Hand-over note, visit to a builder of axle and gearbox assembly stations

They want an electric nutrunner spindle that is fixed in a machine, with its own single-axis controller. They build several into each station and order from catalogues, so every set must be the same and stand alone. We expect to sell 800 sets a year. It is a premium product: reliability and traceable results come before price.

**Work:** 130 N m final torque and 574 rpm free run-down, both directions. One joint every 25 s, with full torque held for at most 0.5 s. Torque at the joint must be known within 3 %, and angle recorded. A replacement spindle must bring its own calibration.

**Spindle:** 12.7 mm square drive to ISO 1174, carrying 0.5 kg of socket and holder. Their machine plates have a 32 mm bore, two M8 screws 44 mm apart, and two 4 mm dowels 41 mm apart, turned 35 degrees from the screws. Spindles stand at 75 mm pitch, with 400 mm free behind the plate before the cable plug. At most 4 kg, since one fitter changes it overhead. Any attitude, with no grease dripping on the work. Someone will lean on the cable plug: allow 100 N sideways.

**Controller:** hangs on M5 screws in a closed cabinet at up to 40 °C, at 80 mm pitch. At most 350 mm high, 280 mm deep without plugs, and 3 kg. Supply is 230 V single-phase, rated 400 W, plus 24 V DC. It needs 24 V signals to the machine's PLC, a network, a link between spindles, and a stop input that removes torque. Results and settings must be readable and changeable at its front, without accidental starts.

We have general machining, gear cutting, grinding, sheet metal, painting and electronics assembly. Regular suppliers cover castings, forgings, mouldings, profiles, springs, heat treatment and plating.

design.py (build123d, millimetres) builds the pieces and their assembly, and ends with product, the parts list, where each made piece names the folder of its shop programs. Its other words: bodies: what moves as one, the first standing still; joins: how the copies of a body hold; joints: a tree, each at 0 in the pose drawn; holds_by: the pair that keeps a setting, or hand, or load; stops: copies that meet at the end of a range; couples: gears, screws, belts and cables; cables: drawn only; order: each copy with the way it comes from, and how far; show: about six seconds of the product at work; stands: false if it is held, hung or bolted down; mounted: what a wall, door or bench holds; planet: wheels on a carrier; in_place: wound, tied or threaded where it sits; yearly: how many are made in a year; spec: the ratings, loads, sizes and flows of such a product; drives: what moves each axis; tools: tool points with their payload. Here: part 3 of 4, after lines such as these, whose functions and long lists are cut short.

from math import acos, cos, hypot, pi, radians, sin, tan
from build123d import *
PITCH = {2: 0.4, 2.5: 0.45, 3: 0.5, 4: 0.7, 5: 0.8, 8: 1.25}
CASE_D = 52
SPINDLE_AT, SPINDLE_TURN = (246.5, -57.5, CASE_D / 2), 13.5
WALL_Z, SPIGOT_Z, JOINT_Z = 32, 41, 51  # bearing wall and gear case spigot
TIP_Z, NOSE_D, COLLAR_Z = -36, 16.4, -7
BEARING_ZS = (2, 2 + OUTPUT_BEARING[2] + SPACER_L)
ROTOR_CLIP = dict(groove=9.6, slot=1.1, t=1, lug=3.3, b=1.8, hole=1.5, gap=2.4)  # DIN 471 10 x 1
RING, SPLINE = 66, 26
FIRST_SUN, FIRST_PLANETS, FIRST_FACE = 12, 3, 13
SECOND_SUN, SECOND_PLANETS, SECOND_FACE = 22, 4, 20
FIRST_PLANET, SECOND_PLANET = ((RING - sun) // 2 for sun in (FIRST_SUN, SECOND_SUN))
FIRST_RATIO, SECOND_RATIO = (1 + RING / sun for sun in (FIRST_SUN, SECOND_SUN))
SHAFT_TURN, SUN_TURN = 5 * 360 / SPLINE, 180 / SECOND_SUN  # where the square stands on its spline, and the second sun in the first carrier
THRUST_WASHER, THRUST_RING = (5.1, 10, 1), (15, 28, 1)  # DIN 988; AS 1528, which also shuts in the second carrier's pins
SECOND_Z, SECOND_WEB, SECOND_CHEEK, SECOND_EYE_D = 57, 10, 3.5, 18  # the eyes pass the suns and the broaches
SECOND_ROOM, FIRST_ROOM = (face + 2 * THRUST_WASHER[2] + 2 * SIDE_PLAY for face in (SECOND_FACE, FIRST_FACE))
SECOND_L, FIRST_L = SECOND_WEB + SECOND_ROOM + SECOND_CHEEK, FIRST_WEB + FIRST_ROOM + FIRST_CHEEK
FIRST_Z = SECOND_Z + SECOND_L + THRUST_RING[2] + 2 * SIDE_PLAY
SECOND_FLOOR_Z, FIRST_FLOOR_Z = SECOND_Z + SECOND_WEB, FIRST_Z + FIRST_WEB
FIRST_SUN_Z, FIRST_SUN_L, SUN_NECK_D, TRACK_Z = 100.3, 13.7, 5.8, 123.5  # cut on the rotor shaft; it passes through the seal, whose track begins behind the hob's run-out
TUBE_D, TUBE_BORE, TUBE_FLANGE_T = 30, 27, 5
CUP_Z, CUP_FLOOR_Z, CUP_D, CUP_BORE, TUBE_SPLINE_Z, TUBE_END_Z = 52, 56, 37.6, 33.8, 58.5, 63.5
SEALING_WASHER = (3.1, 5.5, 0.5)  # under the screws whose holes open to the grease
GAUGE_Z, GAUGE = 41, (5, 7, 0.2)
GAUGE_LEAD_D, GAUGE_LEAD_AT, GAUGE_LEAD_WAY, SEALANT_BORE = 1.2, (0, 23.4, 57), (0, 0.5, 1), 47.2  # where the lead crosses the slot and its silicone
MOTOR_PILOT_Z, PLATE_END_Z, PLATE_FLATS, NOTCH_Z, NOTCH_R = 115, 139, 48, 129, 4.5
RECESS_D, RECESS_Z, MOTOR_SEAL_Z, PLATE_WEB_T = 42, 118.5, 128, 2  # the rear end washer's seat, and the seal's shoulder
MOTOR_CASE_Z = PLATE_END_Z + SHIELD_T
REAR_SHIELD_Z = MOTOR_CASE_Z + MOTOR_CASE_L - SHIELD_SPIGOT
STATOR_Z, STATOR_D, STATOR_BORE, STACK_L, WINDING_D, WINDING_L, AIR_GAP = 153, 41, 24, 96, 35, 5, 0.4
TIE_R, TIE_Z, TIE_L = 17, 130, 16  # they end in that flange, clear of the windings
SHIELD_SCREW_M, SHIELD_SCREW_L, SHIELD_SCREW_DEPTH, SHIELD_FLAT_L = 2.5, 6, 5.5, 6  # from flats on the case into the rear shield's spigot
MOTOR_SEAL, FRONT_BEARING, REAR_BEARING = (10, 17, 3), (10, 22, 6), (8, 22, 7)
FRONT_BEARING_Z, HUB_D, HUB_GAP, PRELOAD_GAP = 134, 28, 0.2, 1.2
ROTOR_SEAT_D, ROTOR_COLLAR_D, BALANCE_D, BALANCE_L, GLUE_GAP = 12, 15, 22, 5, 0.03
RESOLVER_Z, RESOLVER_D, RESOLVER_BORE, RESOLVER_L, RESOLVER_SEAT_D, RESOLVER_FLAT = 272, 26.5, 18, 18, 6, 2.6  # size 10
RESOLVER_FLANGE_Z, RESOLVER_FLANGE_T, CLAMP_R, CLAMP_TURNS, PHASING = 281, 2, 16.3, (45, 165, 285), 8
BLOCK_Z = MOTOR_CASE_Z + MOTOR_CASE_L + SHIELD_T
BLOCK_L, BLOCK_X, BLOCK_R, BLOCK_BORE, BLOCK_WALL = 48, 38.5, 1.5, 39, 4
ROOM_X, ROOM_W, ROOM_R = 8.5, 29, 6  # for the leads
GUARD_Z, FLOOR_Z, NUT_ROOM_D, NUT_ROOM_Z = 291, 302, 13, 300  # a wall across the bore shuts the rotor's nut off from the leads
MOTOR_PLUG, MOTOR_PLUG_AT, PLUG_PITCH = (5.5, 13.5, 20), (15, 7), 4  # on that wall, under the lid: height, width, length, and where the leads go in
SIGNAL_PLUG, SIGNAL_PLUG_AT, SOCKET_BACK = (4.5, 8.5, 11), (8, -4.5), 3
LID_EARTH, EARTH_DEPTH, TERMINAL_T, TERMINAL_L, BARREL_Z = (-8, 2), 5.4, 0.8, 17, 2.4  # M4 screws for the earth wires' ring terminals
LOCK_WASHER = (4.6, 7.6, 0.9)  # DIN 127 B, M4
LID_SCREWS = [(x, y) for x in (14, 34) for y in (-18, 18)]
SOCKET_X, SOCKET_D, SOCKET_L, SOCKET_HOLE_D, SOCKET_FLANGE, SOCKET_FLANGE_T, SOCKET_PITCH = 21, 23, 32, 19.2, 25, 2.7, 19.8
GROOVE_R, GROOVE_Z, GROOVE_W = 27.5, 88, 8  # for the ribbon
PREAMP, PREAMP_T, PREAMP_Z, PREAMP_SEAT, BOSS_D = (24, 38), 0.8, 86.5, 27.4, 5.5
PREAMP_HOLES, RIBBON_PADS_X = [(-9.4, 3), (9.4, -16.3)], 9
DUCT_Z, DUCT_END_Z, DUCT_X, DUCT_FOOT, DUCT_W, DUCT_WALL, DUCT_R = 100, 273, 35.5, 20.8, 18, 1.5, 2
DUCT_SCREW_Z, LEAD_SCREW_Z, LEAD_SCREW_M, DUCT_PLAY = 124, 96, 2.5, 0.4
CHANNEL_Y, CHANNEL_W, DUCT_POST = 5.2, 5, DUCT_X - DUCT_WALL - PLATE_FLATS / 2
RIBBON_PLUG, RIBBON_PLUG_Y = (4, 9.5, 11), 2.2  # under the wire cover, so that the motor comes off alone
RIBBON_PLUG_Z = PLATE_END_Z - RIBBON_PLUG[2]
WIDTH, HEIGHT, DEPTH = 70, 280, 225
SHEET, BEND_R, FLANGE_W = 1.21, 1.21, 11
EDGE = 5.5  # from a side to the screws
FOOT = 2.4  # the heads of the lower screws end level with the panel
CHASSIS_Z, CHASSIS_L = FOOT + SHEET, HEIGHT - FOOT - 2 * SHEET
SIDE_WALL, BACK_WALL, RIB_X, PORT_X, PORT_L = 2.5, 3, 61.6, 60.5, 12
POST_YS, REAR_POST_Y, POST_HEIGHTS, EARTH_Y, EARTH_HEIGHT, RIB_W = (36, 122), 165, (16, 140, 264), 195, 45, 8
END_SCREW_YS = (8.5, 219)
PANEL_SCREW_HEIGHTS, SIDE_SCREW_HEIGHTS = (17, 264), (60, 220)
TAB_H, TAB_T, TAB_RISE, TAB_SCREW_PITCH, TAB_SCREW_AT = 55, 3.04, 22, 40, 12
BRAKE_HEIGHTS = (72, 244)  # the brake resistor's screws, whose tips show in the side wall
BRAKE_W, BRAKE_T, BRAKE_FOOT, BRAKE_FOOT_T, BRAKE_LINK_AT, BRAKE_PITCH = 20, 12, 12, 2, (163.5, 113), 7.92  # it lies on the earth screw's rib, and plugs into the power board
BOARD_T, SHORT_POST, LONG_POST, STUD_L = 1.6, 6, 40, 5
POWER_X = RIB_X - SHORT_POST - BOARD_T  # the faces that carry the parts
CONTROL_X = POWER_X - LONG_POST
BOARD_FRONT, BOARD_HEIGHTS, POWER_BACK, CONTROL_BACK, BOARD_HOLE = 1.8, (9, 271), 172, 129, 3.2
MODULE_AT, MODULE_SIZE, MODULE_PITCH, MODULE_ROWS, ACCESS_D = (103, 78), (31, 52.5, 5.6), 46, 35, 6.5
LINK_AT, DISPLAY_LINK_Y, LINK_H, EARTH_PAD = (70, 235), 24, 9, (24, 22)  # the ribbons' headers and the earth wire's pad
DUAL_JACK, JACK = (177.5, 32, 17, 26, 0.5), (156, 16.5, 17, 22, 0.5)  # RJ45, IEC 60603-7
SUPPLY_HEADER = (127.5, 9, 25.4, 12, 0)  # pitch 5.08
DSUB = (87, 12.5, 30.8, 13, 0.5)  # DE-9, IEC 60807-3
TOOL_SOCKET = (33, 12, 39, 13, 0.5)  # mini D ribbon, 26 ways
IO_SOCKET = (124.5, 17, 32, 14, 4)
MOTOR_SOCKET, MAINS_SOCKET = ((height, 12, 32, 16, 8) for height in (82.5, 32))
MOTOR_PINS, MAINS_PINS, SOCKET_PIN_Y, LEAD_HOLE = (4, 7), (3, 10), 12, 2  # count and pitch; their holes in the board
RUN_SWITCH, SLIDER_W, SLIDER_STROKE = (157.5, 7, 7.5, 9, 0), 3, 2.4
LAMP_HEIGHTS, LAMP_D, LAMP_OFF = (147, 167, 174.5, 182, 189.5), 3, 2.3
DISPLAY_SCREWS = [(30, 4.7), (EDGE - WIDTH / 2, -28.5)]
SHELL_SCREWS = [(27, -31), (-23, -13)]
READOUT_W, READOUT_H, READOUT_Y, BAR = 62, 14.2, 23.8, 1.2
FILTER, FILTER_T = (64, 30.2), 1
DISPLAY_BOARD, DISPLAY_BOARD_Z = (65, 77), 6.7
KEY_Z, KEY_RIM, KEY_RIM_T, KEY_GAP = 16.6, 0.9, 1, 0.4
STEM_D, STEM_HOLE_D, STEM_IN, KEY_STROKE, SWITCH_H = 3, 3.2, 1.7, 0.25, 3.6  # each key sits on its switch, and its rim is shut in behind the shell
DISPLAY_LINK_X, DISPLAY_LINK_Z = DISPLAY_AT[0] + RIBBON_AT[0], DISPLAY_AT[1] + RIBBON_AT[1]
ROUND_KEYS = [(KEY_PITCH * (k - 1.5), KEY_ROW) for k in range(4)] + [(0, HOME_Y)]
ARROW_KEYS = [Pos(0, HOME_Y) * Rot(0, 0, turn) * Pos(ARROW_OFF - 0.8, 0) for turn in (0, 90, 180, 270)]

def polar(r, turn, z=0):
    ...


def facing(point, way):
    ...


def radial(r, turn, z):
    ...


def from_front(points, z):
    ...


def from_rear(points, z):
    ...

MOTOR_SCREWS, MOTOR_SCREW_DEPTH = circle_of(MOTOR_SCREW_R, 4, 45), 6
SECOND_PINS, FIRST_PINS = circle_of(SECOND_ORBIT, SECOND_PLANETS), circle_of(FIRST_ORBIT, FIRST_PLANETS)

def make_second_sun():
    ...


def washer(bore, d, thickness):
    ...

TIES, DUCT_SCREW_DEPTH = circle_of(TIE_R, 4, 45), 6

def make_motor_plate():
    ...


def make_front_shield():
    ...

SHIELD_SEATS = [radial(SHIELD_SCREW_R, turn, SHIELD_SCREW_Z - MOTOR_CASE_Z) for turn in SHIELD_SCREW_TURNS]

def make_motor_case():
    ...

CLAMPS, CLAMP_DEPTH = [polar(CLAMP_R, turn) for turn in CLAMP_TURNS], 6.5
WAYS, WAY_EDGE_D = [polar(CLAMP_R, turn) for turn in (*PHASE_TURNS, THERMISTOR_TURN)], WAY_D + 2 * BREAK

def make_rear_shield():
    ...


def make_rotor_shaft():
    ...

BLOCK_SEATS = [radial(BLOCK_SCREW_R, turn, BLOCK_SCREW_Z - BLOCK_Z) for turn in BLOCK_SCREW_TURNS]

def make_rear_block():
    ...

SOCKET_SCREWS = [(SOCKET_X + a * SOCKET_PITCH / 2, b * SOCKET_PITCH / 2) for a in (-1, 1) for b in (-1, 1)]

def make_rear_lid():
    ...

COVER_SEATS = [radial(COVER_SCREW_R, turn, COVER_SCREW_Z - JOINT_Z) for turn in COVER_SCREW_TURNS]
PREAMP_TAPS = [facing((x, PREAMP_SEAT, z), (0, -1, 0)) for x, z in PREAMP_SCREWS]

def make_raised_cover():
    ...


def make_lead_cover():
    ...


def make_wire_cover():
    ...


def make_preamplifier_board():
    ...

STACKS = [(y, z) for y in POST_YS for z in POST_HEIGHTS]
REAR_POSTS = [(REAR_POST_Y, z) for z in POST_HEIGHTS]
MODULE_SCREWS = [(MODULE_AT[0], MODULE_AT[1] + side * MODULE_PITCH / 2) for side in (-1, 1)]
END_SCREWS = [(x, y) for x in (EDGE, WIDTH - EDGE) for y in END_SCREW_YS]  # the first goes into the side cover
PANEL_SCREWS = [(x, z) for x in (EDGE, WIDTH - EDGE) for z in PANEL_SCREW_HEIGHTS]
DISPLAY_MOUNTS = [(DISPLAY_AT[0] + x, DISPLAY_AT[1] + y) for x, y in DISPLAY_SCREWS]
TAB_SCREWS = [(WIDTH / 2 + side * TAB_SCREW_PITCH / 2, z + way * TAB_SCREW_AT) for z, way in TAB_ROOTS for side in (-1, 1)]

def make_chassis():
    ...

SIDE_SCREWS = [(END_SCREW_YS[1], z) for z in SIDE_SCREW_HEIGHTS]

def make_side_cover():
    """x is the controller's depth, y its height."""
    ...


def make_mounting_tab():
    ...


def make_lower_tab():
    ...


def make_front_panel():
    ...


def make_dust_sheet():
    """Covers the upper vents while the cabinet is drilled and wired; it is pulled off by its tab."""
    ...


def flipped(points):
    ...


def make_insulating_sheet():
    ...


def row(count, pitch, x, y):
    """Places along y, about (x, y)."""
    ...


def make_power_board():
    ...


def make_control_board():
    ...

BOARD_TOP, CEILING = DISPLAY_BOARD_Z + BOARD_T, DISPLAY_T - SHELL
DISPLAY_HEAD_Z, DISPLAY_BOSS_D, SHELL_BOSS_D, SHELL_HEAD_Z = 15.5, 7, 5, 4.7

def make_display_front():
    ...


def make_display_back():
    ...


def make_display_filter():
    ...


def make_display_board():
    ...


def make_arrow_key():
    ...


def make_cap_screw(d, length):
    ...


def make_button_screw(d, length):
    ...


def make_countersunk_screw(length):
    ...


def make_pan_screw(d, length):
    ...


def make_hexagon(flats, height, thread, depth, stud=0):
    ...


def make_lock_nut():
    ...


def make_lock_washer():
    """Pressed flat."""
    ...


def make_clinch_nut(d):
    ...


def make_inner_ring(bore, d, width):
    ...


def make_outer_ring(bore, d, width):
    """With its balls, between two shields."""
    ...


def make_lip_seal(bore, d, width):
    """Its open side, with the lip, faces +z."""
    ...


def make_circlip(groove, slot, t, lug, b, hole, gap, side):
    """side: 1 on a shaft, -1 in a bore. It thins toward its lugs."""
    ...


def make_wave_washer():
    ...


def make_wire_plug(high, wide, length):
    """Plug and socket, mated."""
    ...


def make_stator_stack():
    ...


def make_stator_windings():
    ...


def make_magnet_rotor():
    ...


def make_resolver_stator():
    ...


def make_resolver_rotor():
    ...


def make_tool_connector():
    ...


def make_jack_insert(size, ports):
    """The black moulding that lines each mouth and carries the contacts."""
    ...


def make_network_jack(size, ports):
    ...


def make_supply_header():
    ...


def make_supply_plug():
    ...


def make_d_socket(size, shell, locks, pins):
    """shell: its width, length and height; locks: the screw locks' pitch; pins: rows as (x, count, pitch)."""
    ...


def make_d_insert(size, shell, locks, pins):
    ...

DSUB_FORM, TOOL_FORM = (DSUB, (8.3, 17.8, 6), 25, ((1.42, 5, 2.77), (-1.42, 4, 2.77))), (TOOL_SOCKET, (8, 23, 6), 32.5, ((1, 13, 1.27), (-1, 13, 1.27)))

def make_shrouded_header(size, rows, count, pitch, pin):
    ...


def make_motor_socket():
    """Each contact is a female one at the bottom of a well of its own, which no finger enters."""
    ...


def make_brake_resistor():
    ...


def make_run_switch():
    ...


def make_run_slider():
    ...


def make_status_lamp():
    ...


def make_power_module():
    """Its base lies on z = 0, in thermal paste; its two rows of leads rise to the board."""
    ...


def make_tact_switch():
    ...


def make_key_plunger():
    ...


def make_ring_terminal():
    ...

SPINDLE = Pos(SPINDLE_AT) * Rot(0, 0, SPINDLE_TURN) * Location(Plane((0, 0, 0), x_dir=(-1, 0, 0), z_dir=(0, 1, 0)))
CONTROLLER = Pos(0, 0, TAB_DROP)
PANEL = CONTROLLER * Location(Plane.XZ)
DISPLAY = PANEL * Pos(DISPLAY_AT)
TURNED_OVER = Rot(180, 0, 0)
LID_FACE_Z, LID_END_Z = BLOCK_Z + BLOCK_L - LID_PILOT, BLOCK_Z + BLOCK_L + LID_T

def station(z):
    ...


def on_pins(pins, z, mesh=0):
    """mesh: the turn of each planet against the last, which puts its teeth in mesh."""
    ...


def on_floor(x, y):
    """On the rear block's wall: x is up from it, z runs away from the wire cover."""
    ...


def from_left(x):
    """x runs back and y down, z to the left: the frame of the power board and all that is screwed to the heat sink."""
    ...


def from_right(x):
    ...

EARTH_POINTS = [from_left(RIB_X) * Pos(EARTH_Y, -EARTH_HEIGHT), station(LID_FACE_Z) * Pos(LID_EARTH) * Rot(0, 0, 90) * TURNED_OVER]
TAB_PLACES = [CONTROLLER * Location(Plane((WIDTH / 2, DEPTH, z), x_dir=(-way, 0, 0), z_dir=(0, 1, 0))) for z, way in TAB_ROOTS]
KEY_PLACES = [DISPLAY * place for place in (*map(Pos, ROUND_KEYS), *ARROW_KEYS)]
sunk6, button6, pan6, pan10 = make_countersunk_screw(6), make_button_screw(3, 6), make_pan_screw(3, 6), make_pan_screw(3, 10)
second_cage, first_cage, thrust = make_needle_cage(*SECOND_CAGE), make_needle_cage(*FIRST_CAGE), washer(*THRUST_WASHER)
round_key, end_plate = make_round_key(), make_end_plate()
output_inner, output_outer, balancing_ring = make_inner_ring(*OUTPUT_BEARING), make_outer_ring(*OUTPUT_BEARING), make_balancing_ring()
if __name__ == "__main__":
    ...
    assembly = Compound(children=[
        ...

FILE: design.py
        *[place * thrust for z in (0, SECOND_ROOM - THRUST_WASHER[2]) for place in on_pins(SECOND_PINS, SECOND_FLOOR_Z + z)],  # Thrust washer
        *[place * thrust for z in (0, FIRST_ROOM - THRUST_WASHER[2]) for place in on_pins(FIRST_PINS, FIRST_FLOOR_Z + z)],  # Thrust washer
        station(SECOND_Z + SECOND_L) * washer(*THRUST_RING),  # Thrust ring-1
        station(SECOND_FLOOR_Z) * Rot(0, 0, SUN_TURN) * make_second_sun(),  # Second sun-1
        station(MOTOR_PILOT_Z) * make_motor_plate(),  # Motor plate-1
        station(MOTOR_SEAL_Z) * TURNED_OVER * make_lip_seal(*MOTOR_SEAL),  # Motor seal-1
        *[SPINDLE * place * make_cap_screw(3, 16) for place in from_rear(MOTOR_SCREWS, NOTCH_Z)],  # Motor screw
        station(FRONT_BEARING_Z) * make_front_shield(),  # Front shield-1
        station(FRONT_BEARING_Z) * make_inner_ring(*FRONT_BEARING),  # Front bearing inner ring-1
        station(FRONT_BEARING_Z) * make_outer_ring(*FRONT_BEARING),  # Front bearing outer ring-1
        station(FRONT_BEARING_Z - ROTOR_CLIP["t"]) * make_circlip(**ROTOR_CLIP, side=1),  # Rotor circlip-1
        station(FIRST_SUN_Z) * make_rotor_shaft(),  # Rotor shaft-1
        station(STATOR_Z) * make_magnet_rotor(),  # Motor rotor-1
        *[station(z) * balancing_ring for z in (STATOR_Z - BALANCE_L, STATOR_Z + STACK_L)],  # Balancing ring
        station(MOTOR_CASE_Z) * make_motor_case(),  # Motor case-1
        station(STATOR_Z) * make_stator_stack(),  # Motor stator-1
        station(STATOR_Z) * make_stator_windings(),  # Motor windings-1
        station(REAR_SHIELD_Z) * make_rear_shield(),  # Rear shield-1
        station(REAR_SHIELD_Z) * make_inner_ring(*REAR_BEARING),  # Rear bearing inner ring-1
        station(REAR_SHIELD_Z) * make_outer_ring(*REAR_BEARING),  # Rear bearing outer ring-1
        station(REAR_SHIELD_Z + REAR_BEARING[2]) * make_wave_washer(),  # Wave washer-1
        *[SPINDLE * place * make_cap_screw(3, TIE_L) for place in from_front(TIES, TIE_Z - SEALING_WASHER[2])],  # Tie screw
        *[station(MOTOR_CASE_Z) * place * make_button_screw(SHIELD_SCREW_M, SHIELD_SCREW_L) for place in SHIELD_SEATS],  # Shield screw
        station(RESOLVER_Z) * make_resolver_rotor(),  # Resolver rotor-1
        station(RESOLVER_Z + RESOLVER_L) * washer(5.3, 10, 1),  # Rotor washer-1
        station(RESOLVER_Z + RESOLVER_L + 1) * make_lock_nut(),  # Resolver nut-1
        station(RESOLVER_Z) * make_resolver_stator(),  # Resolver stator-1
        *[SPINDLE * place * washer(2.7, 6, 0.5) for place in from_rear(CLAMPS, RESOLVER_FLANGE_Z + RESOLVER_FLANGE_T)],  # Resolver washer

        *[SPINDLE * place * make_cap_screw(2.5, 8) for place in from_rear(CLAMPS, RESOLVER_FLANGE_Z + RESOLVER_FLANGE_T + 0.5)],  # Resolver screw
        station(BLOCK_Z) * make_rear_block(),  # Rear block-1
        *[station(BLOCK_Z) * place * button6 for place in BLOCK_SEATS],  # Block screw
        on_floor(*MOTOR_PLUG_AT) * make_wire_plug(*MOTOR_PLUG),  # Motor plug-1
        on_floor(*SIGNAL_PLUG_AT) * make_wire_plug(*SIGNAL_PLUG),  # Signal plug-1
        station(BLOCK_Z + BLOCK_L) * make_rear_lid(),  # Rear lid-1
        *[SPINDLE * place * make_countersunk_screw(10) for place in from_rear(LID_SCREWS, LID_END_Z - 0.04)],  # Lid screw
        station(LID_END_Z) * Pos(SOCKET_X, 0) * make_tool_connector(),  # Tool connector-1
        *[SPINDLE * place * make_cap_screw(2.5, 6) for place in from_rear(SOCKET_SCREWS, LID_END_Z + SOCKET_FLANGE_T)],  # Connector screw
        station(JOINT_Z) * make_raised_cover(),  # Raised cover-1
        *[station(JOINT_Z) * place * Pos(0, 0, -0.04) * sunk6 for place in COVER_SEATS],  # Cover screw
        station(PREAMP_Z) * Pos(0, PREAMP_SEAT - PREAMP_T) * Rot(-90, 0, 0) * make_preamplifier_board(),  # Preamplifier board-1
        *[station(JOINT_Z) * place * Pos(0, 0, PREAMP_T) * make_pan_screw(2, 4) for place in PREAMP_TAPS],  # Preamplifier screw
        station(JOINT_Z) * make_lead_cover(),  # Lead cover-1
        SPINDLE * radial(DUCT_X, 0, LEAD_SCREW_Z) * make_button_screw(LEAD_SCREW_M, 12),  # Lead cover screw-1
        station(RIBBON_PLUG_Z) * Pos(PLATE_FLATS / 2, RIBBON_PLUG_Y) * make_wire_plug(*RIBBON_PLUG),  # Ribbon plug-1
        station(DUCT_Z) * make_wire_cover(),  # Wire cover-1
        station(DUCT_SCREW_Z) * Rot(0, 90, 0) * Pos(0, 0, PLATE_FLATS / 2) * make_hexagon(5.5, DUCT_POST, 3, 6, STUD_L),  # Wire cover standoff-1
        SPINDLE * radial(DUCT_X, 0, DUCT_SCREW_Z) * button6,  # Wire cover screw-1
        CONTROLLER * Pos(0, 0, CHASSIS_Z) * make_chassis(),  # Chassis-1
        TAB_PLACES[0] * make_mounting_tab(),  # Mounting tab-1
        TAB_PLACES[1] * make_lower_tab(),  # Lower tab-1
        *[CONTROLLER * facing((x, DEPTH + TAB_T - 0.04, z), (0, 1, 0)) * sunk6 for x, z in TAB_SCREWS],  # Tab screw
        *[place * make_ring_terminal() for place in EARTH_POINTS],  # Earth terminal
        *[place * Pos(0, 0, TERMINAL_T) * make_lock_washer() for place in EARTH_POINTS],  # Earth washer
        *[place * Pos(0, 0, TERMINAL_T + LOCK_WASHER[2]) * make_pan_screw(4, 6) for place in EARTH_POINTS],  # Earth screw
        from_left(RIB_X) * Pos(EARTH_Y, -sum(BRAKE_HEIGHTS) / 2) * make_brake_resistor(),  # Brake resistor-1
        *[from_left(RIB_X - BRAKE_FOOT_T) * Pos(EARTH_Y, -z) * pan10 for z in BRAKE_HEIGHTS],  # Resistor screw
        from_left(RIB_X) * make_insulating_sheet(),  # Insulating sheet-1
        *[from_left(RIB_X) * Pos(place) * make_hexagon(5.5, SHORT_POST, 3, 4.5, STUD_L) for place in flipped(STACKS + REAR_POSTS)],  # Short standoff
        from_left(POWER_X + BOARD_T) * make_power_board(),  # Power board-1
        from_left(RIB_X) * Pos(*flipped([MODULE_AT])) * make_power_module(),  # Power module-1
        *[from_left(RIB_X - MODULE_SIZE[2]) * Pos(place) * pan10 for place in flipped(MODULE_SCREWS)],  # Module screw
        PANEL * Pos(POWER_X, IO_SOCKET[0]) * make_shrouded_header(IO_SOCKET, 2, 10, 2.54, 0.64),  # Signal socket-1
        PANEL * Pos(POWER_X, MOTOR_SOCKET[0]) * make_motor_socket(),  # Motor socket-1
        PANEL * Pos(POWER_X, MAINS_SOCKET[0]) * make_shrouded_header(MAINS_SOCKET, 1, *MAINS_PINS, 1.6),  # Mains socket-1
        PANEL * Pos(POWER_X, RUN_SWITCH[0]) * make_run_switch(),  # Run switch-1
        PANEL * Pos(POWER_X, RUN_SWITCH[0]) * make_run_slider(),  # Run slider-1
        *[PANEL * Pos(POWER_X, z) * make_status_lamp() for z in LAMP_HEIGHTS],  # Status lamp
        *[from_left(POWER_X) * Pos(place) * make_hexagon(5.5, LONG_POST, 3, 8, STUD_L) for place in flipped(STACKS)],  # Long standoff
        *[from_left(POWER_X) * Pos(place) * make_pan_screw(3, 5) for place in flipped(REAR_POSTS)],  # Power board screw
        from_right(CONTROL_X - BOARD_T) * make_control_board(),  # Control board-1
        *[from_left(CONTROL_X - BOARD_T) * Pos(place) * pan6 for place in flipped(STACKS)],  # Control board screw
        PANEL * Pos(CONTROL_X, DUAL_JACK[0]) * make_network_jack(DUAL_JACK, 2),  # Axis bus jack-1
        PANEL * Pos(CONTROL_X, DUAL_JACK[0]) * make_jack_insert(DUAL_JACK, 2),  # Axis bus contacts-1
        PANEL * Pos(CONTROL_X, JACK[0]) * make_network_jack(JACK, 1),  # Ethernet jack-1
        PANEL * Pos(CONTROL_X, JACK[0]) * make_jack_insert(JACK, 1),  # Ethernet contacts-1
        PANEL * Pos(CONTROL_X, SUPPLY_HEADER[0]) * make_supply_header(),  # Supply header-1
        PANEL * Pos(CONTROL_X, SUPPLY_HEADER[0]) * make_supply_plug(),  # Supply plug-1
        PANEL * Pos(CONTROL_X, DSUB[0]) * make_d_socket(*DSUB_FORM),  # Serial socket-1
        PANEL * Pos(CONTROL_X, DSUB[0]) * make_d_insert(*DSUB_FORM),  # Serial contacts-1
        PANEL * Pos(CONTROL_X, TOOL_SOCKET[0]) * make_d_socket(*TOOL_FORM),  # Tool signal socket-1
        PANEL * Pos(CONTROL_X, TOOL_SOCKET[0]) * make_d_insert(*TOOL_FORM),  # Tool signal contacts-1
        from_right(0) * make_side_cover(),  # Side cover-1
        *[CONTROLLER * facing((EDGE, 2 * SHEET, z), (0, 1, 0)) * make_clinch_nut(3) for z in PANEL_SCREW_HEIGHTS],  # Clinch nut
        *[CONTROLLER * facing((EDGE, END_SCREW_YS[0], z - way * SHEET), (0, 0, -way)) * make_clinch_nut(3) for z, way in ((CHASSIS_Z, -1), (CHASSIS_Z + CHASSIS_L, 1))],  # Clinch nut
        CONTROLLER * facing((EDGE, 2 * SHEET, DISPLAY_MOUNTS[1][1]), (0, 1, 0)) * make_clinch_nut(2.5),  # Display nut-1
        *[from_left(0) * Pos(place) * pan6 for place in flipped(SIDE_SCREWS)],  # Side screw
        *[CONTROLLER * Pos(0, 0, z) * end_plate for z in (FOOT, HEIGHT - SHEET)],  # End plate
        *[CONTROLLER * facing((x, y, z), (0, 0, way)) * pan6 for z, way in ((FOOT, -1), (HEIGHT, 1)) for x, y in END_SCREWS],  # End screw
        PANEL * Pos(0, 0, -SHEET) * make_front_panel(),  # Front panel-1
        *[PANEL * Pos(place) * pan6 for place in PANEL_SCREWS],  # Panel screw
        CONTROLLER * Pos(WIDTH / 2, 0, HEIGHT) * make_dust_sheet(),  # Dust sheet-1
        DISPLAY * make_display_back(),  # Display back-1
        DISPLAY * make_display_front(),  # Display front-1
        DISPLAY * Pos(0, READOUT_Y, CEILING - FILTER_T) * make_display_filter(),  # Display filter-1
        DISPLAY * Pos(0, 0, DISPLAY_BOARD_Z) * make_display_board(),  # Display board-1
        *[place * Pos(0, 0, BOARD_TOP) * make_tact_switch() for place in KEY_PLACES],  # Key switch
        *[place * Pos(0, 0, BOARD_TOP) * make_key_plunger() for place in KEY_PLACES],  # Key plunger
        *[DISPLAY * Pos(*ROUND_KEYS[k], KEY_Z) * round_key for k in (0, 3, 4)],  # Yellow key
        *[DISPLAY * Pos(*ROUND_KEYS[k], KEY_Z) * round_key for k in (1, 2)],  # Grey key
        *[DISPLAY * Pos(0, 0, KEY_Z) * place * make_arrow_key() for place in ARROW_KEYS],  # Arrow key
        *[DISPLAY * place * make_pan_screw(2.2, 9.5) for place in from_front(SHELL_SCREWS, SHELL_HEAD_Z)],  # Shell screw
        *[DISPLAY * place * make_cap_screw(2.5, 20) for place in from_rear(DISPLAY_SCREWS, DISPLAY_HEAD_Z)],  # Display screw
    ])


# ---------------------------------------------------------------- the product
def spot(x, y, z):
    return list((SPINDLE * Pos(x, y, z)).position)


def controller_spot(x, y, z):
    return list((CONTROLLER * Pos(x, y, z)).position)


def heading(x, y, z):
    return list((Vector(spot(x, y, z)) - Vector(SPINDLE_AT)).normalized())


def copies(name, first, last=None):
    """Copies 1 to first, or first to last."""
    return [f"{name}-{k}" for k in (range(first, last + 1) if last else range(1, first + 1))]


def made(name, material, finish, folder=None, **more):
    return {name: {"folder": folder or name.lower().replace(" ", "_"), "material": material, "finish": finish, **more}}


def unit(title, material, finish, grams, **more):
    return {"bought": title, "material": material, "finish": finish, "grams": grams, **more}


def thread(male, d, z0, z1):
    return {"male": male, "d": d, "pitch": PITCH[d], "from": [0, 0, z0], "to": [0, 0, z1]}


def standoff(length, depth, grams):
    return unit(f"male-female hexagon standoff M3 x {length:g} + {STUD_L}, 5.5 across flats, brass", "brass", "brass", grams, threads=[thread(True, 3, 0, -STUD_L), thread(False, 3, length, length - depth)])


def put(names, way=None, travel=40):
    return {"put": [names] if isinstance(names, str) else names, **({"from": way, "travel": travel} if way else {})}


def group(name, *steps):
    return {"group": name, "steps": list(steps)}


def each_radial(name, turns, travel=15):
    return [put(f"{name}-{k + 1}", heading(*polar(1, turn)), travel) for k, turn in enumerate(turns)]


def stage_steps(name, planets, cages, washers):
    """Each planet goes in by its window with its needles and washers, and its pin follows from the rear."""
    steps = [put(f"{name} carrier-1")]
    for k in range(planets):
        planet, window = f"{name} planet-{k + 1}", heading(*polar(1, k * 360 / planets))
        steps += [group(planet.lower(), put(planet), *[put(cage, REAR) for cage in cages[k::planets]]), put(washers[k::planets], window, 20), put(f"@{planet.lower()}", window, 20)]
    return steps + [put(copies(f"{name} planet pin", planets), REAR)]


def spindle_cable(d, finish, *points):
    return {"d": d, "finish": finish, "through": [["frame", spot(*place), heading(*way)] for place, way in points]}


def spindle_lead(d, finish, *points):
    """Straight runs between the points, and bends of over three diameters' radius."""
    run = FilletPolyline(*points, radius=3.1 * d)
    return spindle_cable(d, finish, *[(edge @ t, edge % t) for edge in run.wire().order_edges() for t in (0, 0.5)], (run @ 1, run % 1))


def controller_cable(d, finish, *points):
    return {"d": d, "finish": finish, "through": [["frame", controller_spot(*place), list(way)] for place, way in points]}


def slack_loop(y, z, way=1, r=6, length=32):
    """A hairpin between the boards, by which a ribbon's end can be drawn out and unplugged."""
    x = (CONTROL_X + POWER_X) / 2
    return [((x - way * r, y + 2 * r, z), BACK), ((x - way * r, y + length - r, z), BACK), ((x, y + length, z), [way, 0, 0]), *[((x + way * r, y + run, z), FRONT) for run in (length - r, 2 * r)]]


REAR, NOSE, ABOVE, SIDE = heading(0, 0, 1), heading(0, 0, -1), heading(0, 1, 0), heading(1, 0, 0)
LEFT, RIGHT, FRONT, BACK, TOP, BOTTOM = [-1, 0, 0], [1, 0, 0], [0, -1, 0], [0, 1, 0], [0, 0, 1], [0, 0, -1]
ALLOY, CASED, ALUMINIUM, PROFILE, AL_SHEET = "alloy steel 42CrMo4", "case-hardening steel 16MnCr5", "aluminium 6061-T6", "aluminium 6063-T6", "aluminium 5052-H32"
BLACKENED, BLACK, GREY_METAL = "blackened steel", "#1a1c1f paint", "anodised aluminium"
MOTOR = "frameless servo motor 41 x 96, 230 V, 15000 rpm, 0.9 N m, 6.1 N m peak at 24 A, with double-insulated thermistor"
RESOLVER = "frameless brushless resolver size 10, one speed, 7 V 10 kHz"
AXIS_JACK, NET_JACK = "shielded stacked RJ45 jack, 2 x 1, right angle", "shielded RJ45 jack with magnetics, right angle"
SERIAL, TOOL_SIGNALS = "D-sub socket, 9 ways, right angle, with screw locks", "mini D ribbon socket, 26 ways, right angle, with screw locks"
KEY_SWITCH = "SMD key switch, 6 mm square, 10 high, 3.5 N with its own return spring, 12 V 50 mA"
SLIDE_SWITCH = "slide switch, right angle, two positions with its own detent, 24 V 0.1 A"
STAGES = [("second", "output", SECOND_PINS, SECOND_FLOOR_Z + SECOND_ROOM / 2), ("first", "first carrier", FIRST_PINS, FIRST_FLOOR_Z + FIRST_ROOM / 2)]
SECOND_CAGES, FIRST_CAGES = copies("Needle cage", 2 * SECOND_PLANETS), copies("First needle cage", FIRST_PLANETS)
SECOND_WASHERS, FIRST_WASHERS = copies("Thrust washer", 2 * SECOND_PLANETS), copies("Thrust washer", 2 * SECOND_PLANETS + 1, 2 * (SECOND_PLANETS + FIRST_PLANETS))
POWER_PARTS = ["Signal socket-1", "Motor socket-1", "Mains socket-1", *copies("Status lamp", 5)]
CONTROL_PARTS = [["Axis bus jack-1", "Axis bus contacts-1"], ["Ethernet jack-1", "Ethernet contacts-1"], ["Supply header-1"], ["Serial socket-1", "Serial contacts-1"],
                 ["Tool signal socket-1", "Tool signal contacts-1"]]
KEYS = {"start key": "Yellow key-1", "reverse key": "Grey key-1", "calibrate key": "Grey key-2", "reset key": "Yellow key-2", "home key": "Yellow key-3",
        **{f"{way} key": f"Arrow key-{k + 1}" for k, way in enumerate(("right", "up", "left", "down"))}}
ALONG, WINDING_END_Z = (0, 0, 1), STATOR_Z + STACK_L + WINDING_L
RIBBON_R, RIBBON_X, RIBBON_PLUG_X = (CASE_D / 2 + GROOVE_R) / 2, (CASE_D / 2 + DUCT_X - DUCT_WALL) / 2, (PLATE_FLATS + RIBBON_PLUG[0]) / 2


POWER_LEAD_D, EARTH_GREEN = 2.2, "#9bbf2e plastic"  # 1.5 mm2 in 600 V ETFE
MOTOR_LEAD_Z, SIGNAL_LEAD_Z = FLOOR_Z + MOTOR_PLUG[0] / 2, FLOOR_Z + SIGNAL_PLUG[0] / 2


def contact(turn, r, z=LID_END_Z - SOCKET_BACK):
    """In the tool connector: the power contacts lie inside the ring of signal contacts."""
    return (SOCKET_X + polar(r, turn)[0], polar(r, turn)[1], z)


def phase_leads(k, finish, turn):
    """From the end winding to the motor plug, and on by a slack loop, which lets the lid be lifted 30 mm, to the contact at turn."""
    (x, y, _), (inlet, lane) = WAYS[k], row(3, PLUG_PITCH, *MOTOR_PLUG_AT)[k]
    outlet, high = inlet - MOTOR_PLUG[2], MOTOR_LEAD_Z + 1.5 + 2.3 * k
    far = outlet - 7.2 - 2.3 * k
    return [spindle_lead(POWER_LEAD_D, finish, (x, y, WINDING_END_Z), (x, y, RESOLVER_FLANGE_Z + 4), (inlet + 12, lane, MOTOR_LEAD_Z), (inlet, lane, MOTOR_LEAD_Z)),
            spindle_lead(POWER_LEAD_D, finish, (outlet, lane, MOTOR_LEAD_Z), (far, lane, MOTOR_LEAD_Z), (far, -11, high), (ROOM_X, -11, high), contact(turn, 3, high), contact(turn, 3))]


def signal_inlet(off, run=0):
    return (SIGNAL_PLUG_AT[0] + run, SIGNAL_PLUG_AT[1] + off, SIGNAL_LEAD_Z)


product = {
    "name": "Fixtured nutrunner spindle, 130 N m, with controller",
    "yearly": 800,
    "pieces": {
        **made("Front case", ALLOY, BLACKENED), **made("Output shaft", ALLOY, BLACKENED), **made("Bearing spacer", "free-cutting steel 11SMnPb30", "steel"),
        **made("Transducer tube", "stainless steel 420", "stainless steel"), **made("Gear case", ALLOY, BLACKENED), **made("Ring gear", ALLOY, "steel"),
        **made("Ring bush", "acetal (POM)", "white plastic"), **made("Front end washer", "spring steel", "steel"), **made("Rear end washer", "spring steel", "steel"),
        **made("Second carrier", ALLOY, "steel"), **made("First carrier", ALLOY, "steel"),
        **made("Second planet", CASED, "steel"), **made("First planet", CASED, "steel"), **made("Second sun", CASED, "steel"),
        **made("Motor plate", "steel C45", BLACKENED), **made("Front shield", ALUMINIUM, "aluminium"), **made("Rear shield", ALUMINIUM, "aluminium"),
        **made("Motor case", ALUMINIUM, "#a88d5c paint"), **made("Rotor shaft", CASED, "steel"), **made("Balancing ring", "brass C360", "brass"),
        **made("Rear block", ALUMINIUM, BLACK), **made("Rear lid", ALUMINIUM, BLACK), **made("Raised cover", PROFILE, "#43443f paint"),
        **made("Lead cover", PROFILE, "#272826 paint"), **made("Wire cover", PROFILE, BLACK), **made("Preamplifier board", "FR4", "green plastic"),
        **made("Chassis", PROFILE, GREY_METAL), **made("Mounting tab", AL_SHEET, "aluminium"), **made("Lower tab", AL_SHEET, "aluminium"),
        **made("Side cover", AL_SHEET, GREY_METAL), **made("End plate", AL_SHEET, GREY_METAL),
        **made("Front panel", "steel DC01", "#b81a48 paint"), **made("Dust sheet", "PET", "white plastic"), **made("Insulating sheet", "PC", "#d8d8d0 plastic"),
        **made("Power board", "FR4", "green plastic"), **made("Control board", "FR4", "green plastic"), **made("Display board", "FR4", "green plastic"),
        **made("Display front", "ABS", "#17191b plastic"), **made("Display back", "ABS", "#17191b plastic"), **made("Display filter", "acrylic", "#202326 plastic"),
        **made("Yellow key", "ABS", "#c9a227 plastic", "round_key"), **made("Grey key", "ABS", "#a9abab plastic", "round_key"), **made("Arrow key", "ABS", "#a9abab plastic"),
        **{f"{place} bearing {ring} ring": {"bought": f"BEARING {size}"} for place, size in (("Output", 6903), ("Front", 6900), ("Rear", 608)) for ring in ("inner", "outer")},
        "Output circlip": unit("shaft circlip DIN 471 17 x 1, groove 16.2 x 1.1", "spring steel", "blackened spring steel", 0.83),
        "Rotor circlip": unit("shaft circlip DIN 471 10 x 1, groove 9.6 x 1.1", "spring steel", "blackened spring steel", 0.34),
        "Bore circlip": unit("bore circlip DIN 472 30 x 1.2, groove 31.4 x 1.3", "spring steel", "blackened spring steel", 1.95),
        "Nose seal": unit("rotary shaft seal 19 x 27 x 4, nbr", "rubber", "black rubber", 1.9),
        "Motor seal": unit("rotary shaft seal 10 x 17 x 3, fkm", "rubber", "black rubber", 0.9),
        "Wave washer": unit("wave spring washer for bearing 608, 21.6 x 17.8 x 0.3, 30 N", "spring steel", "bright steel", 0.28, flexible=True),
        "Transducer dowel": unit("hardened dowel pin 4 m6 x 10, steel, ISO 8734", "hardened steel, 60 HRC", "ground steel", 1),
        "Second planet pin": unit("hardened needle roller pin 5 x 29.8, grade G2, DIN 5402-3", "bearing steel 100Cr6, 60 HRC", "ground steel", 4.6),
        "First planet pin": unit("hardened needle roller pin 5 x 21.8, grade G2, DIN 5402-3", "bearing steel 100Cr6, 60 HRC", "ground steel", 3.3),
        "Needle cage": unit("needle roller and cage bearing K 5 x 8 x 10", "bearing steel 100Cr6", "bright steel", 1),
        "First needle cage": unit("needle roller and cage bearing K 5 x 9 x 13", "bearing steel 100Cr6", "bright steel", 2.3),
        "Thrust washer": unit("shim ring washer 5 x 10 x 1, hardened steel, DIN 988", "hardened steel", "bright steel", 0.46),
        "Thrust ring": unit("thrust washer AS 1528, 15 x 28 x 1, hardened steel", "hardened steel", "bright steel", 3.4),
        "Sealing washer": unit("flat sealing ring 3.1 x 5.5 x 0.5, copper, for M3", "copper", "copper", 0.07),
        "Lead seal": unit("neutral-cure silicone sealant, oil-resistant", "silicone", "grey rubber", 0.13),
        "Ribbon plug": unit("keyed wire-to-wire plug and socket, 6 ways, pitch 1.25, 1 A", "PA6", "white plastic", 0.4),
        "Motor plug": unit("keyed wire-to-wire plug and socket, 3 ways, pitch 4, 500 V 30 A", "PA6", "#d9a520 plastic", 3),
        "Signal plug": unit("keyed wire-to-wire plug and socket, 2 x 7 ways, pitch 1, 1 A", "PA6", "white plastic", 0.6),
        "Strain gauge": unit("foil strain gauge 350 ohm, 45 degree grid", "polyimide and constantan", "#c8742a plastic", 0.02),
        "Motor stator": unit(MOTOR, "laminated silicon steel", "steel", 610), "Motor windings": unit(MOTOR, "copper, potted", "copper", 40),
        "Motor rotor": unit(MOTOR, "steel ring with neodymium magnets", "nickel", 220),
        "Resolver stator": unit(RESOLVER, "steel and potted copper", "steel", 44), "Resolver rotor": unit(RESOLVER, "steel and potted copper", "copper", 25),
        "Tool connector": unit("M23 flange receptacle connector, 4 power contacts 630 V 30 A and 15 signal contacts, keyed", "zinc", "nickel", 55),
        "Resolver nut": {"bought": "ISO7040 M5"}, "Rotor washer": {"bought": "ISO7089 M5"}, "Resolver washer": {"bought": "ISO7089 M2.5"},
        **{name: {"bought": size, "finish": "blackened steel"} for name, size in {
            "Transducer screw": "ISO4762 M3x30", "Case screw": "ISO10642 M3x6", "Motor screw": "ISO4762 M3x16", "Resolver screw": "ISO4762 M2.5x8",
            "Tie screw": f"ISO4762 M3x{TIE_L}", "Shield screw": f"ISO7380 M{SHIELD_SCREW_M}x{SHIELD_SCREW_L}",
            "Lid screw": "ISO10642 M3x10", "Cover screw": "ISO10642 M3x6", "Wire cover screw": "ISO7380 M3x6", "Display screw": "ISO4762 M2.5x20"}.items()},
        **{name: {"bought": size} for name, size in {
            "Block screw": "ISO7380 M3x6", "Connector screw": "ISO4762 M2.5x6", "Preamplifier screw": "ISO7045 M2x4", "Lead cover screw": "ISO7380 M2.5x12", "Tab screw": "ISO10642 M3x6",
            "Earth screw": "ISO7045 M4x6", "Module screw": "ISO7045 M3x10", "Resistor screw": "ISO7045 M3x10", "Power board screw": "ISO7045 M3x5", "Control board screw": "ISO7045 M3x6",
            "Side screw": "ISO7045 M3x6", "End screw": "ISO7045 M3x6", "Panel screw": "ISO7045 M3x6", "Shell screw": "TAPPING 2.2x9.5", "Clinch nut": "CLINCH M3", "Display nut": "CLINCH M2.5"}.items()},
        "Short standoff": standoff(SHORT_POST, 4.5, 1.3), "Long standoff": standoff(LONG_POST, 8, 8.7), "Wire cover standoff": standoff(DUCT_POST, 6, 2.2),
        "Earth terminal": unit("crimp ring terminal M4, 1.5-2.5 mm2", "tinned copper", "tin", 1),
        "Earth washer": unit("spring lock washer M4, DIN 127 B, 4.1 x 7.6 x 0.9", "zinc steel", "zinc steel", 0.19),
        "Power module": unit("three-phase IGBT power module 600 V 50 A with gate drivers, insulated base", "epoxy and copper", "black plastic", 21),
        "Brake resistor": unit("aluminium-clad brake resistor 100 ohm 80 W, with thermal fuse and leads", "aluminium", "aluminium", 85),
        "Signal socket": unit("keyed header, 2 x 10 ways, right angle, 24 V inputs and outputs", "PBT", "#16161c plastic", 8),
        "Motor socket": unit("keyed, latching power socket with finger-safe female contacts and board locks, 4 ways, right angle, 600 V 30 A", "PBT", "#16161c plastic", 11),
        "Mains socket": unit("keyed, latching mains inlet header with board locks, 3 ways, right angle, 250 V 16 A", "PBT", "#16161c plastic", 10),
        "Run switch": unit(SLIDE_SWITCH, "PA6", "black plastic", 0.7), "Run slider": unit(SLIDE_SWITCH, "PA6", "black plastic", 0.1),
        "Status lamp": unit("LED 3 mm in right-angle holder, green, 2 V 5 mA", "epoxy", "#6f7a70 plastic", 0.3),
        "Axis bus jack": unit(AXIS_JACK, "nickel-plated brass on PBT", "nickel", 11), "Axis bus contacts": unit(AXIS_JACK, "PBT", "black plastic", 1),
        "Ethernet jack": unit(NET_JACK, "nickel-plated brass on PBT", "nickel", 6), "Ethernet contacts": unit(NET_JACK, "PBT", "black plastic", 0.5),
        "Supply header": unit("terminal header, 3 ways, pitch 5.08, with flanges, 24 V 12 A", "PA6", "#2f7d4a plastic", 2.5),
        "Supply plug": unit("screw terminal plug, 3 ways, pitch 5.08, with flanges, 24 V 12 A", "PA6", "#3f9159 plastic", 6),
        "Serial socket": unit(SERIAL, "tinned steel on PBT", "nickel", 8), "Serial contacts": unit(SERIAL, "PBT", "black plastic", 1),
        "Tool signal socket": unit(TOOL_SIGNALS, "nickel-plated steel on PBT", "nickel", 10), "Tool signal contacts": unit(TOOL_SIGNALS, "PBT", "black plastic", 1),
        "Key switch": unit(KEY_SWITCH, "PA6", "black plastic", 0.2), "Key plunger": unit(KEY_SWITCH, "PA6", "black plastic", 0.08),
    },
    # needle cages, thrust washers and the thrust ring turn at speeds between their neighbours', and a key only rests on its plunger
    "bodies": {
        "frame": [],
        "output": ["Output shaft-1", *copies("Output bearing inner ring", 2), *copies("Bearing spacer", 2), "Output circlip-1", "Second carrier-1",
                   *copies("Second planet pin", SECOND_PLANETS), *SECOND_WASHERS, "Thrust ring-1"],
        **{f"second planet {k + 1}": [f"Second planet-{k + 1}", *SECOND_CAGES[k::SECOND_PLANETS]] for k in range(SECOND_PLANETS)},
        "first carrier": ["First carrier-1", "Second sun-1", *copies("First planet pin", FIRST_PLANETS), *FIRST_WASHERS],
        **{f"first planet {k + 1}": [f"First planet-{k + 1}", cage] for k, cage in enumerate(FIRST_CAGES)},
        "rotor": ["Rotor shaft-1", "Motor rotor-1", *copies("Balancing ring", 2), "Front bearing inner ring-1", "Rear bearing inner ring-1", "Rotor circlip-1",
                  "Resolver rotor-1", "Rotor washer-1", "Resolver nut-1"],
        **{key: [cap, f"Key plunger-{k + 1}"] for k, (key, cap) in enumerate(KEYS.items())},
        "run slider": ["Run slider-1"],
    },
    "joins": [
        *[[f"Output bearing inner ring-{k}", "Output shaft-1", "press"] for k in (1, 2)],
        ["Front bearing inner ring-1", "Rotor shaft-1", "press"], ["Rear bearing inner ring-1", "Rotor shaft-1", "press"],
        ["Output circlip-1", "Output shaft-1", "snap"], ["Bore circlip-1", "Front case-1", "snap"], ["Rotor circlip-1", "Rotor shaft-1", "snap"],  # set with pliers
        ["Nose seal-1", "Front case-1", "press"], ["Motor seal-1", "Motor plate-1", "press"], ["Ring bush-1", "Gear case-1", "press"],
        *[[dowel, "Front case-1", "press"] for dowel in copies("Transducer dowel", 4)],
        *[[gauge, "Transducer tube-1", "glue"] for gauge in copies("Strain gauge", 4)],
        *[[pin, f"{name} carrier-1", "press"] for name, count in (("Second", SECOND_PLANETS), ("First", FIRST_PLANETS)) for pin in copies(f"{name} planet pin", count)],
        *[[part, "Rotor shaft-1", "glue"] for part in ("Motor rotor-1", *copies("Balancing ring", 2))], ["Motor stator-1", "Motor case-1", "glue"],
        # the spindle's screws, the gear case's two spigots and the rear shield's spigot get threadlocker, as lock and seal, but are not listed
        ["Lead seal-1", "Gear case-1", "glue"], ["Insulating sheet-1", "Chassis-1", "glue"], ["Display filter-1", "Display front-1", "glue"],
        # adhesive tape, which peels off
        ["Ribbon plug-1", "Motor plate-1", "glue"], ["Motor plug-1", "Rear block-1", "glue"], ["Signal plug-1", "Rear block-1", "glue"], ["Dust sheet-1", "End plate-2", "glue"],
        *[[nut, "Side cover-1", "press"] for nut in (*copies("Clinch nut", 4), "Display nut-1")],
        *[[part, "Power board-1", "solder"] for part in ("Power module-1", "Run switch-1", *POWER_PARTS)],
        *[[parts[0], "Control board-1", "solder"] for parts in CONTROL_PARTS],
        ["Supply plug-1", "Supply header-1", "press"],  # plugged in, and held by its two flange screws
        *[[switch, "Display board-1", "solder"] for switch in copies("Key switch", 9)],
    ],
    "joints": [
        {"name": "output", "type": "hinge", "on": "frame", "moves": "output", "at": spot(0, 0, BEARING_ZS[1]), "axis": REAR},
        {"name": "first carrier", "type": "hinge", "on": "frame", "moves": "first carrier", "at": spot(0, 0, FIRST_Z), "axis": REAR},  # it has no bearing, and floats on its teeth
        {"name": "rotor", "type": "hinge", "on": "frame", "moves": "rotor", "at": spot(0, 0, FRONT_BEARING_Z), "axis": REAR},
        *[{"name": f"{stage} planet {k + 1}", "type": "hinge", "on": on, "moves": f"{stage} planet {k + 1}", "at": spot(*pin, z), "axis": REAR}
          for stage, on, pins, z in STAGES for k, pin in enumerate(pins)],
        *[{"name": key, "type": "slide", "on": "frame", "moves": key, "at": list((place * Pos(0, 0, BOARD_TOP + 2)).position), "axis": BACK, "range": [0, KEY_STROKE]} for key, place in zip(KEYS, KEY_PLACES)],
        {"name": "run switch", "type": "slide", "on": "frame", "moves": "run slider", "at": controller_spot(POWER_X - RUN_SWITCH[1] / 2, 1.5, RUN_SWITCH[0] - SLIDER_STROKE / 2),
         "axis": TOP, "range": [0, SLIDER_STROKE], "holds_by": ["Run slider-1", "Run switch-1"]},
    ],
    "stops": [
        *[{"joint": key, "at": at, "between": [f"Key plunger-{k + 1}", f"Key switch-{k + 1}"]} for k, key in enumerate(KEYS) for at in (0, KEY_STROKE)],
        *[{"joint": "run switch", "at": at, "between": ["Run slider-1", "Run switch-1"]} for at in (0, SLIDER_STROKE)],
    ],
    "couples": [
        *[{"follows": f"second planet {k + 1}", "drive": "output", "ratio": -RING / SECOND_PLANET, "between": [f"Second planet-{k + 1}", "Ring gear-1"], "planet": True} for k in range(SECOND_PLANETS)],
        {"follows": "first carrier", "drive": "output", "ratio": SECOND_RATIO, "between": ["Second sun-1", "Second planet-1"], "planet": True},
        *[{"follows": f"first planet {k + 1}", "drive": "first carrier", "ratio": -RING / FIRST_PLANET, "between": [f"First planet-{k + 1}", "Ring gear-1"], "planet": True} for k in range(FIRST_PLANETS)],
        {"follows": "rotor", "drive": "first carrier", "ratio": FIRST_RATIO, "between": ["Rotor shaft-1", "First planet-1"], "planet": True},
    ],
    # 0.9 and 6.1 N m at the motor, times 26, at 0.93 efficiency, are 21 and 147 N m, or 138 with magnets 60 K warm; the controller stops at 130
    # 574 rpm is the free run-down, and the peak is reached at a crawl
    "drives": [{"joint": "output", "by": ["Motor stator-1", "Motor rotor-1"], "rated": 21, "peak": 130, "speed": 574 * 6, "brake": False}],
    "tools": [{"on": "Output shaft-1", "at": spot(0, 0, TIP_Z), "payload_kg": 0.5}],  # a socket and its holder, by estimate

    # Rails
    #   230 V AC, 5 A: mains socket, 10 A fuse in a 16 A holder, varistor and inrush limiter; its earth goes by wire to the chassis.
    #   325 V DC, 5 A: rectifier and 540 uF 450 V on the power board; a bleeder drains it in two minutes. From 393 V a transistor switches in the brake resistor,
    #     4 A in pulses, by its two leads and a fuse of its own; at 425 V the inverter trips.
    #   24 V DC, 0.6 A: supply plug, which the cabinet's builder wires. From it the control board makes 12 V, 0.2 A (resolver, preamplifier), 5 V, 1 A (display)
    #     and 3.3 V, 0.3 A (processor); the power board makes its own 3.3 V, 0.5 A (current sensors, optocouplers, lamps).
    #     Their ground, and the sockets' shells with it, is earthed by the control board's standoffs.
    #   15 V DC, 65 mA, isolated: the gate supply, made from 24 V through the stop relay's contact.
    # Loads and sensors
    #   Motor, 24 A for about a second: 50 A power module, two current sensors, 30 A motor socket, tool cable, tool connector, motor plug, phase leads of 1.5 mm2. It has no brake and no fan.
    #   Resolver: exciter and two amplifiers on the control board, tool signal socket, tool cable, tool connector, signal plug, resolver lead.
    #   Thermistor: analogue input of the processor, by the same way and its own double-insulated lead.
    #   Strain gauges: gauge lead, preamplifier, ribbon with its plug, signal plug, tool connector, tool cable, tool signal socket, analogue input.
    #   Stop: a 24 V loop on the signal socket holds the stop relay in; opened, it cuts the gate supply.
    #   Machine: start, reset, reverse and two select lines come in, and accept, reject, ready, busy and alarm go out, by optocouplers with commons of their own.
    #   Axis bus: the two ports are in parallel; a terminating plug goes into the free port at each end of the chain, and the axis number is set on the keys.
    #   Keys and digits: display ribbon to the processor.
    # The tool cable is sold by length and plugs into the tool connector, whose earth contact has a wire of 1.5 mm2 to the rear lid.
    "cables": [
        spindle_cable(GAUGE_LEAD_D, "white plastic", ((0, TUBE_D / 2 + 0.7, GAUGE_Z + 1), (0, 0.1, 1)), ((0, CUP_D / 2 + 1, CUP_Z - 1), (0, 0.5, 1)),
                      *[(Vector(GAUGE_LEAD_AT) + Vector(GAUGE_LEAD_WAY) * run, GAUGE_LEAD_WAY) for run in (0, 6)], ((0, PREAMP_SEAT + 1.2, PREAMP_Z - PREAMP[1] / 2 + 1), ALONG)),
        spindle_cable(0.9, "grey plastic", ((RIBBON_PADS_X, PREAMP_SEAT - PREAMP_T - 0.45, GROOVE_Z), (1, -0.4, 0)), *[(polar(RIBBON_R, turn, GROOVE_Z), polar(1, turn - 90)) for turn in (60, 40, 22)],
                      ((RIBBON_X - 1.5, CHANNEL_Y, GROOVE_Z + 5), (0.4, 0, 1)), ((RIBBON_X, CHANNEL_Y, DUCT_Z + 10), ALONG), ((RIBBON_PLUG_X, CHANNEL_Y, RIBBON_PLUG_Z), ALONG)),
        spindle_lead(0.9, "grey plastic", (RIBBON_PLUG_X, CHANNEL_Y, PLATE_END_Z), (RIBBON_PLUG_X, CHANNEL_Y, MOTOR_CASE_Z), (RIBBON_X, CHANNEL_Y, STATOR_Z), (RIBBON_X, CHANNEL_Y, RESOLVER_FLANGE_Z),
                     signal_inlet(2.7, RIBBON_X - SIGNAL_PLUG_AT[0]), signal_inlet(2.7)),
        *[lead for k, (colour, turn) in enumerate((("red", 45), ("white", 315), ("black", 225))) for lead in phase_leads(k, f"{colour} plastic", turn)],
        spindle_lead(1.6, "yellow plastic", (*WAYS[3][:2], WINDING_END_Z), (*WAYS[3][:2], SIGNAL_LEAD_Z), signal_inlet(-2.7)),  # in a sleeve of its own, as a second insulation
        spindle_lead(2, "blue plastic", (ROOM_X + 2, SIGNAL_PLUG_AT[1], RESOLVER_Z + RESOLVER_L), signal_inlet(0, 12), signal_inlet(0)),
        spindle_lead(2, "grey plastic", signal_inlet(0, -SIGNAL_PLUG[2]), (-9.5, SIGNAL_PLUG_AT[1], FLOOR_Z + 1.2), (-9.5, -17.2, FLOOR_Z + 1.2), (3, -17.2, FLOOR_Z + 1.2),
                     contact(288, 7, FLOOR_Z + 1.2), contact(288, 7)),  # the lid's signal lead, with its slack loop
        spindle_lead(POWER_LEAD_D, EARTH_GREEN, (LID_EARTH[0] + TERMINAL_L, LID_EARTH[1], LID_FACE_Z - BARREL_Z), contact(135, 3, LID_FACE_Z - BARREL_Z), contact(135, 3)),
        controller_cable(1, "grey plastic", ((CONTROL_X + LINK_H / 2, *LINK_AT), RIGHT), *slack_loop(*LINK_AT), ((POWER_X - LINK_H / 2, *LINK_AT), RIGHT)),
        controller_cable(1, "grey plastic", ((DISPLAY_LINK_X, 2 - DISPLAY_BOARD_Z, DISPLAY_LINK_Z), BACK), ((DISPLAY_LINK_X, 4, DISPLAY_LINK_Z), BACK),
                         *slack_loop(DISPLAY_LINK_Y, DISPLAY_LINK_Z, -1), ((CONTROL_X + LINK_H / 2, DISPLAY_LINK_Y, DISPLAY_LINK_Z), LEFT)),
        *[controller_cable(2, "white plastic", ((RIB_X - BRAKE_T, EARTH_Y, z), LEFT), ((POWER_X - 20, (EARTH_Y + y) / 2, z), FRONT), ((POWER_X - LINK_H / 2, y, z), RIGHT))
          for y, z in row(2, BRAKE_PITCH, *BRAKE_LINK_AT)],
        controller_cable(3, EARTH_GREEN, ((POWER_X, *EARTH_PAD), LEFT), ((POWER_X - 16, EARTH_PAD[0], EARTH_PAD[1] - 8), [-0.6, 0.3, -0.7]), ((POWER_X - 20, EARTH_PAD[0] + 22, 8), BACK),
                         ((POWER_X - 10, POWER_BACK - 5, 8), BACK), ((RIB_X - BARREL_Z, EARTH_Y, EARTH_HEIGHT - TERMINAL_L), TOP)),
    ],
    # the gears and needles are packed with grease as they go in, which is no step here
    "order": [
        put("Front case-1"),
        group("output set", put("Output shaft-1"), put(["Output bearing inner ring-1", "Output bearing outer ring-1"], REAR, 80), put("Bearing spacer-1", REAR, 80),
              put(["Output bearing inner ring-2", "Output bearing outer ring-2"], REAR, 80)),
        put("@output set", REAR, 100), put("Bore circlip-1", REAR, 60), put("Bearing spacer-2", REAR, 60), put("Output circlip-1", REAR, 60), put("Nose seal-1", NOSE), put(copies("Transducer dowel", 4), REAR),
        group("transducer", put("Transducer tube-1"), *each_radial("Strain gauge", (0, 90, 180, 270))),
        put("@transducer", REAR, 60), put(copies("Sealing washer", 2), NOSE), put(copies("Transducer screw", 2), NOSE),
        group("gear case", put("Gear case-1"), put("Ring bush-1", REAR)),
